We supply contractors who cable offices, and they end four-pair network cable at wall plates and patch panels.
We want our own Cat 6 unshielded keystone jack, one product for both places.

1. Volume is 2,000,000 a year. The aim is a factory cost of 0.90 USD each, packed.
2. The front takes any RJ45 plug to IEC 60603-7, for 750 matings. A latched cord may be pulled with 50 N.
3. The jack mounts in the usual keystone opening: 14.7 mm wide, 19.3 to 19.6 mm high, in a panel edge 1.5 to 1.6 mm thick. The window in front takes a nose 14.5 x 16 mm, level with the opening's lower edge. The nose's face stands 8.15 mm ahead of the front of the panel edge.
4. It goes in from behind by hand, with a push of 40 N at most, and comes out again without tools.
5. Neighbouring jacks and cable bars leave a space 18.5 mm wide and 25 mm high. Overall length, without cable, is 37 mm at most.
6. It takes solid copper wire from 23 to 26 AWG (0.57 to 0.40 mm), about 1 mm over the insulation. Installers end unstripped wires one at a time with a single-wire 110 impact tool, which strikes with up to 150 N.
7. Crosstalk meets Cat 6. Near-end loss is at least 54 dB at 100 MHz and 46 dB at 250 MHz; far-end loss is at least 43.1 and 35.1 dB.
8. It passes 90 W of power over Ethernet. Each contact is rated at 1.5 A.
9. Use is indoors, at -10 to +60 °C. All plastics are rated UL 94 V-0.
10. We will add a loose dust cap over the wire end later. Give it something to hold on to; the cap will follow your sizes.

**Design reasoning**

## What the brief fixes, and what it loads

The plug fixes the front, the panel fixes the outside, and the 110 tool fixes the rear. That leaves four load cases:

- a cord pulling forward with 50 N
- a tool striking forward with 150 N
- a panel edge bending whatever holds the jack in
- eight plug blades lifting eight springs, 750 times

Crosstalk is the hard electrical target. The plug itself couples its neighbouring conductors, so the jack has to cancel that.

## Fitting eight wires into 18.5 x 25 x 37 mm

| Choice | Option | Result |
|---|---|---|
| Wire slots | one row of eight at 3.1 mm pitch | 7 x 3.1 + 2.6 = 24.3 mm wide; limit 18.5 |
| | two rows standing on the roof | 18.4 + 9.4 = 27.8 mm high; limit 25 |
| | **two rows facing rearward** | 32.9 mm long; limit 37 |
| Circuit board | flat, behind the contacts | 18 + 12 + 9.4 = 39.4 mm long, even with its short side lengthwise |
| | **upright, across the plug axis** | 1.6 mm of length |
| Crosstalk | cancelled by contact shape alone | every correction changes a stamping tool |
| | **contact shape plus board** | final trim is new artwork |
| Panel latch | separate steel spring | one more piece to buy and fit |
| | **arm moulded on the housing** | no added piece |

The upright board also lets both rows of wire terminals be straight, flat blanks. Slot pitch is 3.1 mm. At the 3.81 mm of a 110 block, the outer blade would reach 5.72 + 1.3 = 7.0 mm from the centre, and the board ends at 6.0.

## Holding on to the panel

Two feet under the body hook in front of the panel edge. A stop between them, and a rib on each side, stand behind it. Hooks and stops are 1.75 mm apart, so a 1.6 mm edge has 0.15 mm of play. The front of the lower stop leans back 20 degrees, so that the jack can swing in.

The latch on top must sink 1.35 mm in the lowest opening. Its arm is 1 mm thick and narrows from 10.6 to 5.4 mm. It stands on a post 1 mm thick, with a trench behind it so that the post bends too. Together they give about 8.7 N/mm, so the hook takes 1.35 x 8.7 = 12 N. Strain at the post is 12 x 7.7 / (10.6 x 1² / 6) / 2,350 = 2.2%. With the post backed by the rear body, the arm alone would take about 20 N and reach 3.5%.

That strain calls for unfilled polycarbonate. A glass-filled plastic would be close to breaking.

## Eight springs over the plug

Each contact is a cantilever pointing forward from a carrier plate. Its crown sits 5.34 mm above the port's floor. Plug blades stand 5.89 to 6.15 mm high, so they lift it 0.55 to 0.81 mm. I estimate 1.2 to 1.8 N of contact force, to be measured. At 1.8 N the root sees 1.8 x 9.0 / (1.4 x 0.38² / 6) = 480 MPa. Spring-temper phosphor bronze yields at some 550 MPa or more and carries that, so the cost aim rules out beryllium copper. The beam tapers from 1.4 to 0.46 mm wide, which spreads the stress along it.

The tips run in a comb over the port, with slots 0.54 mm wide for tips of 0.36 mm. This keeps the 1.02 mm pitch while the beams move.

The tails cannot share one row: 0.8 mm holes at 1.02 mm pitch leave 0.22 mm between them, with no room for pads. The even contacts therefore step down 3.6 mm to a second row. The step also reverses the plug's crosstalk close behind its blades. Plate capacitors in the board (not in the model yet) cancel most of the rest.

## Biting the wire

Each terminal has a slit 0.31 mm wide, narrower than the thinnest copper at 0.40 mm. The slit is 5 mm long, and the wire stops 2.9 mm from its root, where the tines are stiff. The white block guides the blades, limits their spread, and pinches the insulation between lips 0.7 mm apart.

The blow passes through the terminal's shoulders to the board and on to a ledge in the housing. Bearing on the pad is 150 / (2 x 0.8 x 0.38) = 250 MPa.

## Pieces, materials and processes

| Piece | No. | Material | Process | What it asks of the shape |
|---|---|---|---|---|
| Housing | 1 | PC V0 | injection moulding, three slides | 0.5° draft; 3° where steel shuts on steel in the port |
| Terminal block | 1 | PC V0 | injection moulding, two slides | pockets open to the front, drafted towers |
| Contact carrier | 1 | PBT-GF30 V0 | injection moulding, two plain halves | straight through slots, no undercuts |
| Spring contacts | 4 + 4 | phosphor bronze, gold | progressive stamping; thick gold on the crown only | 1.2 mm inside bend radius on 0.38 mm strip |
| Wire terminals | 8 | phosphor bronze, tin | progressive stamping | flat blank; slit at least 0.8 of the thickness |
| Circuit board | 1 | FR4, 1.6 mm, four layers | bought: etched, drilled, routed | staggered holes |

At two million a year, tools with slides pay for themselves, and so do strip-fed contacts. The carrier is PBT because the contact tails are soldered right behind it, and polycarbonate would soften. A printed wiring label is also bought; it goes between the tower rows.

## Building it from the inside out

1. Press the eight contacts into the carrier, tail first.
2. Put the tails through the board, and the carrier pegs into it, from the front. Solder the tails in one pass on the bare rear face.
3. Press the eight terminals into the board from the rear. Their sprung pins need no solder, so nothing tall stands in the way of step 2.
4. Push the block over the terminals.
5. Slide this unit into the housing from behind until four lugs snap 0.42 mm deep into its windows.
6. Stick on the label, then test continuity and wire map.

## Check against the brief

| Target | Verdict |
|---|---|
| 0.90 USD | Not costed; quotes are needed before release. Moulded latch, spot gold, bronze springs and solderless terminals serve it |
| RJ45 plug | Not shown yet: port 11.9 x 6.8 mm at its narrow inner end, to be tried with the standard's gauges |
| 750 matings | To be tested |
| 50 N cord pull | To be tested. Polycarbonate yields at about 60 MPa: two catch shoulders of 1.0 mm² each see 25 MPa, or 50 if one takes it all; the lower stop, nearest the pull, sees 50 / (4.2 x 3.5) = 3.4 MPa in shear even if it takes it all. But its 20° lean then lifts the jack against the latch, with up to 50 x tan 20° = 18 N if friction is nil. The latch can sink about 1.3 mm there before it meets the body, which would leave the 1.5 mm stop a hold of only about 0.1 mm in a 19.6 mm opening, so the side ribs' hold must be worked out or the lean cut |
| Keystone opening | Met: nose 14.5 x 16 mm, 1.75 mm between hooks and stops; in a 19.3 mm opening the latch arm stays bent by 0.25 mm, and in a 19.6 mm one the barb still grips 1.05 mm |
| 40 N push | To be tested; 20 to 30 N expected |
| Removal without tools | To be tested; about 28 N on the arm from behind |
| 18.5 x 25 x 37 mm | Met: 16.5 x 22.2 x 32.9 mm over ribs, hooks and towers |
| 23 to 26 AWG | To be tested, 26 AWG first |
| 150 N blow | To be tested |
| Cat 6 crosstalk | To be tested; 59 and 43.5 dB estimated at 100 MHz, 48 and 35.4 dB at 250 MHz |
| 1.5 A, 90 W | To be tested |
| -10 to +60 °C, V-0 | V-0 grades chosen; temperature range to be tested |
| Hold for dust cap | Met: two catches, 3.4 mm wide |

The first four weak spots stay open; the last two are limits of use:

- **Crosstalk margin.** It is thin: 0.3 dB at the far end. Plugs at their limits cut the near-end margin to about 0.5 dB, and a laminate 5% off uses that up. The capacitor plates will be trimmed on first samples, but that can't follow each batch: the laminate needs a closer tolerance, or the plates a new layout.
- **Current density.** At 1.5 A the contact's crown carries 1.5 / (0.46 x 0.38) = 8.6 A/mm², which is high. Keeping the springs soft and 1.02 mm apart costs that section. The heating at 60 °C must be worked out; a more conductive alloy would lower it.
- **Board ledge.** It is 0.43 mm wide at the sides but only 0.18 mm along the lower edge, where the channel for the plug's latch also cuts away the middle 6.6 mm. Blows on the lower row need a trial, and the floor in front of the board must rise to widen the ledge.
- **Block lugs.** Their tabs are short and stiff, and rely on the housing's 1.1 mm side walls bowing as well. Bending alone, a tab would strain 1.5 x 1.05 x 0.42 / 2.95² = 7.6%, past polycarbonate's yield at about 6%. The walls' share must be worked out, and the tabs thinned if it is small. Then the snap needs a trial.
- **Reused slots.** Thick wire leaves the tines slightly open, so a used slot takes the same or a thicker wire, not a thinner one.
- **Tool choice.** The 3.1 mm pitch suits single-wire tools only.

design.py (build123d, millimetres) builds the pieces and their assembly, and ends with product, the parts list, where each made piece names the folder of its shop programs. Its other words: bodies: what moves as one, the first standing still; joins: how the copies of a body hold; flexible: thin and springy; order: each copy with the way it comes from, and how far; show: about six seconds of the product at work; stands: false if it is held, hung or bolted down; mounted: what a wall, door or bench holds; part_of: the larger machine; limbs: a latch, tab or flap that bends as part of its piece; yearly: how many are made in a year; spec: the ratings, loads, sizes and flows of such a product; tools: tool points with their payload.

FILE: design.py
"""Cat 6 unshielded keystone jack, 180 degree punch-down. x across, y back from the face, z up from the housing's underside."""
from math import cos, radians, tan

from build123d import *


DRAFT = 0.5
SLOPE = tan(radians(DRAFT))
SHUT_OFF = 3  # lean of the edges along which the mould's halves shut on each other
PLAY = 0.1  # a side, between mouldings

# Housing: keystone face 14.5 x 16, for an opening of 14.7 x 19.3 to 19.6 in a panel of 1.5 to 1.6
WIDTH, NOSE_H, LENGTH = 14.5, 16, 23.5
HOOK_Y, STOP_Y = 8.15, 9.9
SHOULDER_Y, SHOULDER_H = 7.6, 17.2
STEP_Y, REAR_H = 16.2, 18.4
EDGE_R, BLEND_R = 0.3, 1
RIB_OUT, RIB_L, RIB_Z, RIB_TOP = 1, 1.4, 9.6, 16
MARK_D, MARK_DEPTH, MARK_Y, MARK_Z = 1.2, 0.15, 13.7, (9.7, 13.3)
FOOT_W, FOOT_H, FOOT_Y, FOOT_LAND = 11.8, 1.5, 5.5, 0.6  # the fixed hook
HEEL_W, HEEL_L, HEEL_LAND, HEEL_LEAN = 4.6, 3.5, 0.8, 20  # the stop behind the fixed hook, which the jack swings in on
LATCH_ROOT_W, LATCH_TIP_W = 10.6, 5.4
LATCH_TIP_Y, LATCH_ROOT_Y = 5.9, 15.2
LATCH_TOP, LATCH_R, LATCH_SWING = 19.55, 0.5, 10
# Arm and post bend together: 12 N at the barb sink it 1.35, for an opening of 19.3, at a strain of about 2%
LATCH_T = 1
BARB_H, BARB_LAND = 1.1, 0.3
TIP_LAND, ARCH_R = 0.15, 6  # the arched ramp starts under the edge of the lowest opening and flattens toward the crest
TRENCH_W, TRENCH_L = 11.8, 1  # frees the latch's post, so that it bends with the arm
WINDOW_Y, WINDOW_L, WINDOW_H, WINDOW_PITCH, CORNER_R = 20, 2, 3.7, 7.8, 0.2

# Port: RJ45 jack, IEC 60603-7, 11.9 x 6.8 at its inner end, latch slots 6.3 and 4.06, catch 2.4 behind the face
PORT_W, PORT_H, PORT_Z, LEAD_IN = 11.9, 6.8, 7.45, 0.1
KEY_W, KEY_Z, TAB_W, TAB_Z, CATCH_Y = 6.3, 2.3, 4.06, 0.7, 2.4
PORT_D = CATCH_Y + 6.5  # the plug's stop, 0.5 behind the longest plug
CHANNEL_Z, THROAT_Z, THROAT_TOP = 1.4, 3.6, 6.4  # room for the plug's latch and nose
WAYS, PITCH = 8, 1.02

# Rooms of the housing
COMB_Y, MIDDLE_Y, CARRIER_Y, SEAT_Y = 2.9, 10.3, 15.8, 18
COMB_SLOT_W, TIP_ROOM, TIP_STROKE, COMB_LEAD, TOOTH_LAND = 0.54, 0.2, 2, 0.3, 0.1
BAY_W, BAY_Z, BAY_TOP, ATTIC_W, ATTIC_Z, ATTIC_TOP = 8.4, 8.9, 14.6, 10.8, 11.95, 14
MIDDLE_W, MIDDLE_Z, MIDDLE_TOP, GUIDE_X, GUIDE_H, GUIDE_LAP = 11, 1.7, 16, 4.6, 1.2, 1.1
REAR_W, REAR_ROOM_H, AXIS_Z = 12.2, 15.6, 9.15
CORING, CORING_X, CORING_Y, CORING_Z, ROOM_R = 1.2, 4.8, 1.2, 2.4, 0.25

# Spring contacts: tapered cantilevers whose crowns press blades 5.89 to 6.15 high with 1.2 to 1.8 N, at 500 MPa at most
STRIP_T, TIP_W, CONTACT_W, ROOT_W, BEND_R = 0.38, 0.36, 0.46, 1.4, 1.2
ODD_TIP_Y, EVEN_TIP_Y, CROWN_Y, CROWN_Z, KNEE_Y = 1.8, 1.3, 6.8, 9.45, 9.4
RAMP_ANGLE, BACK_ANGLE, DROP_ANGLE = 28, 18, 45
EVEN_DROP = 3.6  # the even ways step down, which reverses the plug's crosstalk close behind its blades
PRELOAD, BEAM_LIFT = 3, 5
SPUR_W, SPUR_Y, SHANK_W, TAIL_W, TAIL_OUT = 1.6, 16.6, 1.1, 0.5, 0.8

# Contact carrier
CARRIER_W, CARRIER_H, SLOT_PINCH, SLOT_LEAD, PEG_D, PEG_L = MIDDLE_W - 2 * PLAY, 10, 0.02, 0.15, 1, 1.2
PEG_AT = [(-3.6, 3.4), (3.6, 3.4)]

# Circuit board with two stages of compensation. By calculation, mated crosstalk is 59 dB down at the near end and 43.5 at the far end
# at 100 MHz, and 48 and 35.4 at 250 MHz; Cat 6 asks 54 and 43.1, and 46 and 35.1. The plates are trimmed on first samples
BOARD_T, BOARD_R, TAIL_HOLE, PIN_HOLE, PEG_HOLE = 1.6, 0.5, 0.8, 1, 1.1
BOARD_W, BOARD_H = REAR_W - 2 * PLAY, REAR_ROOM_H - 2 * PLAY

# Wire terminals: 110 punch-down, 23 to 26 AWG, at the widest pitch that the housing takes
TERMINAL_PITCH, ROW_PITCH = 3.1, 12.2
BLADE_T, BLADE_W, BLADE_TIP_W, BLADE_L = 0.38, 2.6, 1.8, 10.9
SLIT_W, SLIT_L, ENTRY_W, ENTRY_L = 0.31, 5, 1.2, 0.9  # the wire seats 2.9 from the root, where the tines are stiff enough to bare the thinnest copper
NECK_W, EYE_W, EYE_FROM, EYE_TO, PIN_TIP_W = 0.8, 1.1, 0.4, 1.3, 0.4  # compliant press-fit pin, 0.16 over its hole across the corners

# Terminal block; its printed wiring label is left off, and so is the dust cap that is packed loose
FLANGE_W, FLANGE_H, FLANGE_T = 14, 17.4, 1.5
TOWER_Y, TOWER_T, TOWER_TAPER, GUSSET_H, GUSSET_L = 8.4, 3.6, 0.15, 1.2, 1.6
CAP_CATCH_W, CAP_CATCH_H, CAP_CATCH_L = 3.4, 0.6, 1.5
LUG_H, LUG_LAND, LUG_OUT, LUG_PLAY, TAB_T, TAB_R = 3.2, 0.4, 0.55, 0.05, 1.05, 0.15
SKIRT_WALL, SKIRT_L, PIP, PIP_X, CRUSH = 1.1, LENGTH - SEAT_Y - BOARD_T, 0.2, 4.5, 0.05
WIRE_SLOT_W, WIRE_FLOOR, WIRE_LEAD, POINT_L, POINT_LAND = 1.1, 4.4, 0.4, 1, 0.5
PINCH_W, PINCH_T, ANVIL_W, ANVIL_OUT = 0.7, 0.7, 1.7, 1.3
POCKET_T, POCKET_L, FUNNEL, TINE_TRAVEL = 0.56, BLADE_L - SKIRT_L + PLAY / 2, 0.3, 0.18

CONTACT_X = [(way - (WAYS - 1) / 2) * PITCH for way in range(WAYS)]  # ways 1 to 8
TERMINAL_AT = [((k - 1.5) * TERMINAL_PITCH, row * ROW_PITCH / 2) for row in (1, -1) for k in range(4)]
# The two rooms that break into the port, for the contacts and for the plug's nose: start, width, floor and top
PORT_ROOMS = [(COMB_Y, BAY_W, BAY_Z, BAY_TOP), (CATCH_Y, KEY_W, THROAT_Z, THROAT_TOP)]
POST_Y, POST_FOOT = (LATCH_ROOT_Y + STEP_Y) / 2, SHOULDER_H + (STEP_Y - STOP_Y) * SLOPE
MID_R = BEND_R + STRIP_T / 2
KNEE_Z = CROWN_Z + (KNEE_Y - CROWN_Y) * tan(radians(BACK_ANGLE))
TAIL_AT = [(x, KNEE_Z - EVEN_DROP * (way % 2) - AXIS_Z) for way, x in enumerate(CONTACT_X)]
TAIL_Y = SEAT_Y + BOARD_T + TAIL_OUT
# Half the width of a contact along y, from its tail to its tip
CONTACT_EDGE = [(TAIL_W / 2, TAIL_Y), (TAIL_W / 2, SEAT_Y), (SHANK_W / 2, SEAT_Y), (SPUR_W / 2, SPUR_Y), (ROOT_W / 2, SPUR_Y),
                (ROOT_W / 2, CARRIER_Y), (CONTACT_W / 2, KNEE_Y), (CONTACT_W / 2, (CROWN_Y + COMB_Y) / 2), (TIP_W / 2, COMB_Y), (TIP_W / 2, 0)]
# Half the width of a terminal along y, from its pin to its tip
TERMINAL_EDGE = [(PIN_TIP_W / 2, -BOARD_T - TAIL_OUT), (EYE_W / 2, -EYE_TO), (EYE_W / 2, -EYE_FROM), (NECK_W / 2, 0),
                 (BLADE_W / 2, 0), (BLADE_W / 2, BLADE_L - SLIT_L), (BLADE_TIP_W / 2, BLADE_L)]


def both_sides(half):
    """The corners of an outline that is symmetric about x = 0."""
    return [*half, *[(-x, y) for x, y in reversed(half)]]


def ramp_z(y):
    """Height of the middle of a contact's ramp."""
    return CROWN_Z + (CROWN_Y - y) * tan(radians(RAMP_ANGLE))


def contact_path(tip, drop):
    """Corners (y, z) of a contact's centre line, from its tail to its tip."""
    step = [(KNEE_Y + drop / tan(radians(DROP_ANGLE)), KNEE_Z - drop)] if drop else []
    return [(TAIL_Y, KNEE_Z - drop), *step, (KNEE_Y, KNEE_Z), (CROWN_Y, CROWN_Z), (tip, ramp_z(tip))]


def across(y):
    """Sketch plane across the plug axis: x to the right, z up, its normal toward the face."""
    return Plane.XZ.offset(-y)


def make_port():
    """The room that the plug's body takes."""
    with BuildPart() as port:
        with BuildSketch(across(PORT_D)), Locations((0, PORT_Z)):
            Rectangle(PORT_W, PORT_H)
        extrude(amount=PORT_D, taper=-DRAFT)
    return port.part


def make_room(y, width, floor, top, x=0, lean=DRAFT):
    """A room of the housing that starts at y and widens to the rear."""
    with BuildPart() as room:
        with BuildSketch(across(y)), Locations((x, (floor + top) / 2)):
            RectangleRounded(width, top - floor, ROOM_R)
        extrude(amount=y - LENGTH, taper=-lean)
    return room.part


def make_latch_plan():
    """Top view of the panel latch, which narrows toward its barb."""
    with BuildSketch() as plan:
        Polygon(*both_sides([(LATCH_TIP_W / 2, LATCH_TIP_Y), (LATCH_ROOT_W / 2, LATCH_ROOT_Y), (LATCH_ROOT_W / 2, STEP_Y + TRENCH_L)]), align=None)
    return plan.sketch


def make_heel_plan(end):
    """The lane from between the feet of the fixed hook back to y = end, whose leaning sides are those of the stop."""
    with BuildSketch() as plan:
        Polygon(*both_sides([(HEEL_W / 2, HOOK_Y), (HEEL_W / 2 - (end - HOOK_Y) * tan(radians(SHUT_OFF)), end)]), align=None)
    return plan.sketch


def make_latch_outline():
    """Side view of the panel latch: post, arm, barb and ramp."""
    top = LATCH_TOP - (STEP_Y - HOOK_Y) * SLOPE
    root = top - LATCH_T - (STEP_Y - LATCH_ROOT_Y) * SLOPE
    tip = root + (LATCH_ROOT_Y - LATCH_TIP_Y) * SLOPE
    crest, toe, heel = (HOOK_Y - BARB_LAND, LATCH_TOP + BARB_H), LATCH_ROOT_Y - LATCH_R - PLAY, STEP_Y + LATCH_R + PLAY
    fore = POST_FOOT - (STEP_Y - LATCH_ROOT_Y) * SLOPE
    with BuildSketch() as outline:
        with BuildLine():
            ramp = RadiusArc(crest, (LATCH_TIP_Y, tip + TIP_LAND), -ARCH_R)
            Polyline(ramp @ 1, (LATCH_TIP_Y, tip), (LATCH_ROOT_Y, root), (LATCH_ROOT_Y, fore), (toe, POST_FOOT - (STEP_Y - toe) * SLOPE),
                     (toe, SHOULDER_H - PLAY), (heel, SHOULDER_H - PLAY), (heel, POST_FOOT), (STEP_Y, POST_FOOT), (STEP_Y, top),
                     (HOOK_Y, LATCH_TOP), (HOOK_Y, LATCH_TOP + BARB_H), crest)
        make_face()
        for corner, radius in (((STEP_Y, top), LATCH_R + LATCH_T), ((LATCH_ROOT_Y, root), LATCH_R), ((LATCH_ROOT_Y, fore), LATCH_R),
                               ((STEP_Y, POST_FOOT), LATCH_R), (crest, EDGE_R)):
            fillet(outline.vertices().sort_by_distance(corner)[0], radius)
    return outline.sketch


def make_comb_slot(tip):
    """The room for a contact's tip: higher than its whole stroke, with a sloping floor that it presses on and a funnel behind."""
    under = STRIP_T / 2 / cos(radians(RAMP_ANGLE))
    front, throat, top = tip - TIP_ROOM, COMB_Y - COMB_LEAD, ramp_z(tip) + TIP_STROKE
    with BuildPart() as slot:
        with BuildSketch(Plane.YZ):
            Polygon((front, ramp_z(front) - under), (throat, ramp_z(throat) - under), (COMB_Y, ramp_z(COMB_Y) - under - COMB_LEAD / 2),
                    (COMB_Y, top), (front, top), align=None)
        extrude(amount=PITCH / 2, both=True)
        with BuildSketch():
            Polygon(*both_sides([(COMB_SLOT_W / 2, front), (COMB_SLOT_W / 2, throat), ((PITCH - TOOTH_LAND) / 2, COMB_Y)]), align=None)
        extrude(amount=top, mode=Mode.INTERSECT)
    return slot.part


def make_housing():
    with BuildPart() as latch:
        with BuildSketch(Plane.YZ):
            add(make_latch_outline())
        extrude(amount=LATCH_ROOT_W / 2, both=True)
        extrude(make_latch_plan(), amount=LATCH_TOP + BARB_H, mode=Mode.INTERSECT)

    with BuildPart() as heel:
        with BuildSketch(Plane.YZ):
            lean = tan(radians(HEEL_LEAN))
            Polygon((STOP_Y - PLAY * lean, PLAY), (STOP_Y + FOOT_H * lean, -FOOT_H), (STOP_Y + FOOT_H * lean + HEEL_LAND, -FOOT_H), (STOP_Y + HEEL_L, PLAY), align=None)
        extrude(amount=HEEL_W / 2, both=True)
        extrude(make_heel_plan(LENGTH), amount=NOSE_H, both=True, mode=Mode.INTERSECT)

    with BuildPart() as housing:
        # Body, drafted both ways from the hooks
        with BuildSketch(Plane.YZ) as profile:
            Polygon((0, HOOK_Y * SLOPE), (HOOK_Y, 0), (LENGTH, (LENGTH - HOOK_Y) * SLOPE),
                    (LENGTH, REAR_H - (LENGTH - STEP_Y) * SLOPE), (STEP_Y, REAR_H),
                    (STEP_Y, SHOULDER_H + (STEP_Y - STOP_Y) * SLOPE), (STOP_Y, SHOULDER_H),
                    (SHOULDER_Y, NOSE_H + SHOULDER_Y * SLOPE), (0, NOSE_H), align=None)
            fillet(profile.vertices().filter_by(lambda v: v.Y > NOSE_H and v.X < STEP_Y - PLAY), BLEND_R)
        extrude(amount=WIDTH / 2, both=True)
        sides = housing.faces().filter_by(Axis.X).edges().filter_by(lambda e: e.center().Y < LENGTH - PLAY)
        fillet(sides + housing.faces().sort_by(Axis.Y)[0].edges().filter_by(Axis.X), EDGE_R)
        # Latch, with a trench behind its post
        with BuildSketch(Plane.YZ), Locations((STEP_Y, POST_FOOT)):
            RectangleRounded(2 * TRENCH_L, REAR_H, EDGE_R, align=(Align.CENTER, Align.MIN))
        extrude(amount=TRENCH_W / 2, both=True, mode=Mode.SUBTRACT)
        add(latch.part)
        # Fixed hook in two feet, and the stop between them
        with BuildSketch(Plane.YZ.offset(HEEL_W / 2)):
            Polygon((FOOT_Y, PLAY), (HOOK_Y - FOOT_LAND, -FOOT_H), (HOOK_Y, -FOOT_H), (HOOK_Y, PLAY), align=None)
        mirror(extrude(amount=(FOOT_W - HEEL_W) / 2, dir=(1, 0, 0)), Plane.YZ)
        add(heel.part)
        # Stop ribs
        with BuildSketch(across(STOP_Y)):
            side, sunk = WIDTH / 2, WIDTH / 2 - EDGE_R
            Polygon((sunk, RIB_Z), (side + RIB_OUT, RIB_Z), (side + RIB_OUT, RIB_TOP), (sunk, SHOULDER_H - PLAY), align=None)
            mirror(about=Plane.YZ)
        extrude(amount=-RIB_L)
        # Two shallow marks behind the near rib
        with BuildSketch(Plane.YZ.offset(-WIDTH / 2)), Locations([(MARK_Y, z) for z in MARK_Z]):
            Circle(MARK_D / 2)
        extrude(amount=MARK_DEPTH, mode=Mode.SUBTRACT)
        # Port, with the two steps for the plug's latch
        add(make_port(), mode=Mode.SUBTRACT)
        with Locations((0, 0, KEY_Z)):
            Box(KEY_W, CATCH_Y, PORT_Z - KEY_Z, align=(Align.CENTER, Align.MIN, Align.MIN), mode=Mode.SUBTRACT)
        with BuildSketch(Plane.YZ):
            Polygon((0, TAB_Z), (CATCH_Y, CHANNEL_Z), (CATCH_Y, PORT_Z), (0, PORT_Z), align=None)
        extrude(amount=TAB_W / 2, both=True, mode=Mode.SUBTRACT)
        chamfer(housing.faces().sort_by(Axis.Y)[0].inner_wires()[0].edges(), LEAD_IN)
        # Rooms that open to the rear: start, width, floor, top and middle
        for sizes in (
            (SEAT_Y, REAR_W, AXIS_Z - REAR_ROOM_H / 2, AXIS_Z + REAR_ROOM_H / 2),  # board and block
            (MIDDLE_Y, MIDDLE_W, MIDDLE_Z, MIDDLE_TOP),  # carrier
            (COMB_Y, ATTIC_W, ATTIC_Z, ATTIC_TOP),  # coring over the port
            (CATCH_Y, KEY_W, CHANNEL_Z, (THROAT_Z + THROAT_TOP) / 2),  # plug's latch
            *[(CORING_Y, CORING, CORING_Z - CORING / 2, CORING_Z + CORING / 2, s * CORING_X) for s in (-1, 1)],  # coring of the ledges
        ):
            add(make_room(*sizes), mode=Mode.SUBTRACT)
        for sizes in PORT_ROOMS:
            add(make_room(*sizes, lean=SHUT_OFF), mode=Mode.SUBTRACT)
        # Ribs for the carrier: the lower pair stands before it, the upper pair over it
        for floor, height, end in ((AXIS_Z - CARRIER_H / 2, GUIDE_H, CARRIER_Y), (AXIS_Z + CARRIER_H / 2, 2 * GUIDE_H, CARRIER_Y + GUIDE_LAP)):
            with BuildSketch(across(MIDDLE_Y)), Locations((GUIDE_X, floor)):
                Rectangle(GUIDE_H, height, align=Align.MIN)
            mirror(extrude(amount=MIDDLE_Y - end, taper=DRAFT), Plane.YZ)
        # Comb over the port
        for tip, ways in ((ODD_TIP_Y, CONTACT_X[0::2]), (EVEN_TIP_Y, CONTACT_X[1::2])):
            with Locations([(x, 0) for x in ways]):
                add(make_comb_slot(tip), mode=Mode.SUBTRACT)
        # Windows for the block's lugs
        with BuildSketch(Plane.YZ), Locations((WINDOW_Y, AXIS_Z)), GridLocations(0, WINDOW_PITCH, 1, 2):
            RectangleRounded(WINDOW_L, WINDOW_H, CORNER_R)
        extrude(amount=WIDTH, both=True, mode=Mode.SUBTRACT)
    return housing.part


def make_pocket():
    """The room for one terminal: a funnel, a guide for the blade, then a taper that limits the tines' spread and ends over their tips."""
    mouth, fork = BLADE_W + PLAY, BLADE_L - SLIT_L - SKIRT_L
    with BuildPart() as pocket:
        for y, width, thickness in ((0, mouth, POCKET_T + 2 * FUNNEL), (2 * FUNNEL, mouth, POCKET_T), (fork, mouth, POCKET_T - 2 * fork * SLOPE),
                                    (POCKET_L, BLADE_TIP_W + 2 * TINE_TRAVEL, POCKET_T - 2 * POCKET_L * SLOPE)):
            with BuildSketch(across(y)):
                Rectangle(width, thickness)
        loft(ruled=True)
    return pocket.part

def make_terminal_block():
    """Origin: the middle of the flange's front face."""
    inner, outer = (ROW_PITCH - TOWER_T) / 2, (ROW_PITCH + TOWER_T) / 2
    tip = TOWER_Y + POINT_L
    with BuildPart() as row:
        with BuildSketch(Plane.YZ):
            Polygon((FLANGE_T, inner - GUSSET_H), (FLANGE_T + GUSSET_L, inner - TOWER_TAPER), (TOWER_Y - WIRE_LEAD, inner),
                    (tip, inner + POINT_L), (tip, outer - POINT_L), (TOWER_Y - WIRE_LEAD, outer), (FLANGE_T, FLANGE_H / 2), align=None)
        extrude(amount=FLANGE_W / 2, both=True)
        # Five posts and four slots that pinch the insulation; two pointed posts split the pairs
        with BuildSketch():
            near, far = TERMINAL_PITCH / 2, 1.5 * TERMINAL_PITCH
            neck = TOWER_Y - WIRE_LEAD
            floor, mouth = PINCH_W / 2 - (neck - WIRE_FLOOR) * SLOPE, PINCH_W / 2
            Polygon(*both_sides([
                (FLANGE_W / 2, FLANGE_T), (FLANGE_W / 2 - TOWER_TAPER, TOWER_Y), (far + mouth + WIRE_LEAD, TOWER_Y),
                (far + mouth, neck), (far + floor, WIRE_FLOOR), (far - floor, WIRE_FLOOR), (far - mouth, neck),
                (TERMINAL_PITCH + POINT_LAND / 2, tip), (TERMINAL_PITCH - POINT_LAND / 2, tip),
                (near + mouth, neck), (near + floor, WIRE_FLOOR), (near - floor, WIRE_FLOOR), (near - mouth, neck),
                (near - mouth - WIRE_LEAD, TOWER_Y)]), align=None)
        extrude(amount=FLANGE_H, mode=Mode.INTERSECT)
        # Only a lip on the cable's side pinches; beyond it each slot takes the tool, and ends in an anvil for its knife
        for width, start in ((WIRE_SLOT_W, inner + PINCH_T), (ANVIL_W, ROW_PITCH / 2 + ANVIL_OUT)):
            with BuildSketch(across(WIRE_FLOOR)), Locations([(x, start) for x, z in TERMINAL_AT if z > 0]):
                Rectangle(width, TOWER_T, align=(Align.CENTER, Align.MIN))
            extrude(amount=-tip, taper=-DRAFT, mode=Mode.SUBTRACT)
        # Catch for the dust cap
        with BuildSketch(Plane.YZ):
            Polygon((FLANGE_T, outer), (FLANGE_T + CAP_CATCH_L, outer), (FLANGE_T + LUG_LAND, FLANGE_H / 2 + CAP_CATCH_H),
                    (FLANGE_T, FLANGE_H / 2 + CAP_CATCH_H), align=None)
        extrude(amount=CAP_CATCH_W / 2, both=True)
        # Skirt, with two pips that are crushed on the board and hold it on its seat
        middle = (BOARD_H - SKIRT_WALL) / 2
        with BuildSketch(across(0)), Locations((0, middle)):
            RectangleRounded(BOARD_W, SKIRT_WALL, EDGE_R)
        extrude(amount=SKIRT_L - PIP, taper=DRAFT)
        with BuildSketch(across(PIP - SKIRT_L)), Locations((-PIP_X, middle), (PIP_X, middle)):
            Circle(2 * PIP)
        extrude(amount=PIP + CRUSH, taper=30)

    with BuildPart() as lug:
        side, back = BOARD_W / 2, WINDOW_Y + WINDOW_L / 2 - LUG_PLAY - LENGTH
        with BuildSketch(Plane.XY.offset((WINDOW_PITCH - LUG_H) / 2)) as tab:
            Polygon((side - TAB_T, 0), (side - TAB_T + SKIRT_L * SLOPE, PIP - SKIRT_L), (side, PIP - SKIRT_L),
                    (side + LUG_OUT, back - LUG_LAND), (side + LUG_OUT, back), (side, back), (side, 0),
                    (side + LUG_OUT, 0), (side, TAB_T / 2), align=None)
            fillet(tab.vertices().sort_by_distance((side, 0))[0], TAB_R)
        extrude(amount=LUG_H)
        mirror(about=Plane.YZ)

    with BuildPart() as block:
        Box(FLANGE_W, FLANGE_T, FLANGE_H, align=(Align.CENTER, Align.MIN, Align.CENTER))
        # Two rows, and four lugs on springy tabs
        for part in (row.part, lug.part):
            add([part, mirror(part, Plane.XY, mode=Mode.PRIVATE)])
        # Pockets for the terminals
        with Locations([(x, 0, z) for x, z in TERMINAL_AT]):
            add(make_pocket(), mode=Mode.SUBTRACT)
    return block.part


def make_contact_carrier():
    """Origin: the middle of the face that lies on the board."""
    thickness = SEAT_Y - CARRIER_Y
    with BuildPart() as carrier:
        with BuildSketch(across(0)):
            RectangleRounded(CARRIER_W, CARRIER_H, BOARD_R)
        extrude(amount=thickness, taper=DRAFT)
        with BuildSketch(across(0)), Locations(PEG_AT):
            Circle(PEG_D / 2)
        extrude(amount=-PEG_L, taper=2 * DRAFT)
        # Slots that the contacts are pressed into, tail first
        with BuildSketch(across(0)), Locations(TAIL_AT):
            Rectangle(ROOT_W, STRIP_T - SLOT_PINCH)
        extrude(amount=thickness, mode=Mode.SUBTRACT)
        chamfer([edge for mouth in carrier.faces().sort_by(Axis.Y)[0].inner_wires() for edge in mouth.edges().filter_by(Axis.X)], SLOT_LEAD)
    return carrier.part


def make_contact(tip, drop):
    """Origin: the housing's, on the middle of the way."""
    with BuildPart() as contact:
        with BuildSketch(Plane.YZ):
            with BuildLine():
                FilletPolyline(*contact_path(tip, drop), radius=MID_R)
            trace(line_width=STRIP_T)
        extrude(amount=SPUR_W, both=True)
        with BuildSketch():
            Polygon(*both_sides(CONTACT_EDGE), align=None)
        extrude(amount=NOSE_H, dir=(0, 0, 1), mode=Mode.INTERSECT)
    return contact.part


def make_odd_contact():
    return make_contact(ODD_TIP_Y, drop=0)


def make_even_contact():
    return make_contact(EVEN_TIP_Y, EVEN_DROP)


def make_wire_terminal():
    """Origin: the middle of the shoulder that stands on the board."""
    with BuildPart() as terminal:
        with BuildSketch():
            Polygon(*both_sides(TERMINAL_EDGE), align=None)
            # Eye that makes the pin a spring in its plated hole
            with Locations((0, -(EYE_FROM + EYE_TO) / 2)):
                SlotCenterToCenter(EYE_TO - EYE_FROM, SLIT_W, rotation=90, mode=Mode.SUBTRACT)
            # Slit that bites the copper, and the V that parts the insulation
            with Locations((0, BLADE_L)):
                SlotOverall(2 * SLIT_L, SLIT_W, rotation=90, mode=Mode.SUBTRACT)
                Polygon(*both_sides([(SLIT_W / 2, -ENTRY_L), (ENTRY_W / 2, 0)]), align=None, mode=Mode.SUBTRACT)
        extrude(amount=BLADE_T / 2, both=True)
    return terminal.part


def make_circuit_board():
    """Origin: the middle of the rear face."""
    with BuildPart() as board:
        with BuildSketch():
            RectangleRounded(BOARD_W, BOARD_H, BOARD_R)
            for places, hole in ((TAIL_AT, TAIL_HOLE), (TERMINAL_AT, PIN_HOLE), (PEG_AT, PEG_HOLE)):
                with Locations(places):
                    Circle(hole / 2, mode=Mode.SUBTRACT)
        extrude(amount=BOARD_T)
    return board.part


if __name__ == "__main__":
    odd, even, terminal = make_odd_contact(), make_even_contact(), make_wire_terminal()
    axis_z, board_y = FOOT_H + AXIS_Z, SEAT_Y + BOARD_T
    assembly = Compound(children=[
        Location((0, 0, FOOT_H)) * make_housing(),  # Housing-1
        Location((0, LENGTH, axis_z)) * make_terminal_block(),  # Terminal block-1
        Location((0, SEAT_Y, axis_z)) * make_contact_carrier(),  # Contact carrier-1
        Location((0, board_y, axis_z), (90, 0, 0)) * make_circuit_board(),  # Circuit board-1
        *[Location((x, 0, FOOT_H)) * odd for x in CONTACT_X[0::2]],  # Odd spring contact
        *[Location((x, 0, FOOT_H)) * even for x in CONTACT_X[1::2]],  # Even spring contact
        *[Location((x, board_y, axis_z + z)) * terminal for x, z in TERMINAL_AT],  # Wire terminal
    ])

CONTACTS = [f"{kind} spring contact-{k}" for k in range(1, 5) for kind in ("Odd", "Even")]
TERMINALS = [f"Wire terminal-{k}" for k in range(1, WAYS + 1)]
BEAMS = [f"beam {way}" for way in range(1, WAYS + 1)]

product = {
    "name": "Cat 6 unshielded keystone jack",
    "yearly": 2000000,
    "pieces": {
        "Housing": {"folder": "housing", "material": "PC V0", "finish": "#a8402c plastic"},
        "Terminal block": {"folder": "terminal_block", "material": "PC V0", "finish": "#f0eee2 plastic"},
        "Contact carrier": {"folder": "contact_carrier", "material": "PBT-GF30 V0", "finish": "black plastic"},
        "Circuit board": {"folder": "circuit_board", "material": "FR4", "finish": "green"},
        "Odd spring contact": {"folder": "odd_contact", "material": "phosphor bronze", "finish": "gold", "flexible": True},
        "Even spring contact": {"folder": "even_contact", "material": "phosphor bronze", "finish": "gold", "flexible": True},
        "Wire terminal": {"folder": "wire_terminal", "material": "phosphor bronze", "finish": "tin"},
    },
    "bodies": {"jack": ["Housing-1"]},
    "joins": [["Terminal block-1", "Housing-1", "snap"],
              *[[copy, "Contact carrier-1", "press"] for copy in CONTACTS],
              *[[copy, "Circuit board-1", "solder"] for copy in CONTACTS],
              *[[copy, "Circuit board-1", "press"] for copy in TERMINALS]],
    "limbs": [
        {"name": "latch", "of": "Housing-1", "at": [0, POST_Y, FOOT_H + LATCH_TOP - LATCH_T / 2], "axis": [1, 0, 0], "range": [0, LATCH_SWING],
         "box": [[-WIDTH / 2, 0, POST_FOOT + LATCH_R], [WIDTH / 2, LATCH_ROOT_Y, LATCH_TOP + 2 * BARB_H]]},
        *[{"name": beam, "of": copy, "at": [x, CARRIER_Y - SLOT_LEAD, FOOT_H + AXIS_Z + z], "axis": [-1, 0, 0], "range": [0, BEAM_LIFT],
           "box": [[-ROOT_W, 0, 0], [ROOT_W, CARRIER_Y - SLOT_LEAD, NOSE_H]]} for beam, copy, (x, z) in zip(BEAMS, CONTACTS, TAIL_AT)],
    ],
    "order": [
        {"group": "insert", "steps": [
            {"put": ["Contact carrier-1"]},
            {"put": CONTACTS, "from": [0, -1, 0], "travel": 20},
            {"put": ["Circuit board-1"], "from": [0, 1, 0], "travel": 6},
            {"put": TERMINALS, "from": [0, 1, 0], "travel": 6},
            {"put": ["Terminal block-1"], "from": [0, 1, 0], "travel": 14},
        ]},
        {"put": ["Housing-1"]},
        {"put": ["@insert"], "from": [0, 1, 0], "travel": 25},
    ],
    "show": [
        {"move": {"latch": LATCH_SWING}, "seconds": 1.5},
        {"move": {"latch": 0}, "seconds": 1},
        {"move": {beam: BEAM_LIFT for beam in BEAMS}, "seconds": 2},
        {"move": {beam: 0 for beam in BEAMS}, "seconds": 1.5},
    ],
    "stands": False,
    "mounted": ["Housing-1"],
    "part_of": "patch panel",
    "spec": {
        "mates": [["Housing-1", "RJ45 jack"], ["Housing-1", "keystone jack"]],
        # The freed jack tilts off its fixed hook before it is pulled, and the new one's wires take a punch-down tool
        "swap": {"pull": [0, 1, 0], "grip": "Terminal block-1", "release": "latch", "tools": False},
        "volts": 57,
        "grams": 6,
        "loads": [{"on": "Housing-1", "newtons": 50, "way": [0, -1, 0], "at": [(KEY_W + TAB_W) / 4, CATCH_Y, FOOT_H + (KEY_Z + CHANNEL_Z) / 2]},  # a latched cord's pull
                  {"on": TERMINALS[0], "newtons": 150, "way": [0, -1, 0]},  # a punch-down tool, on the terminal and then on the slot's floor
                  {"on": "Terminal block-1", "newtons": 150, "way": [0, -1, 0],
                   "at": [TERMINAL_PITCH / 2, LENGTH + WIRE_FLOOR, FOOT_H + AXIS_Z + (ROW_PITCH + TOWER_T / 2) / 2]}],
        "amps": {copy: 1.5 for copy in (*CONTACTS[:2], TERMINALS[0])},
    },
}
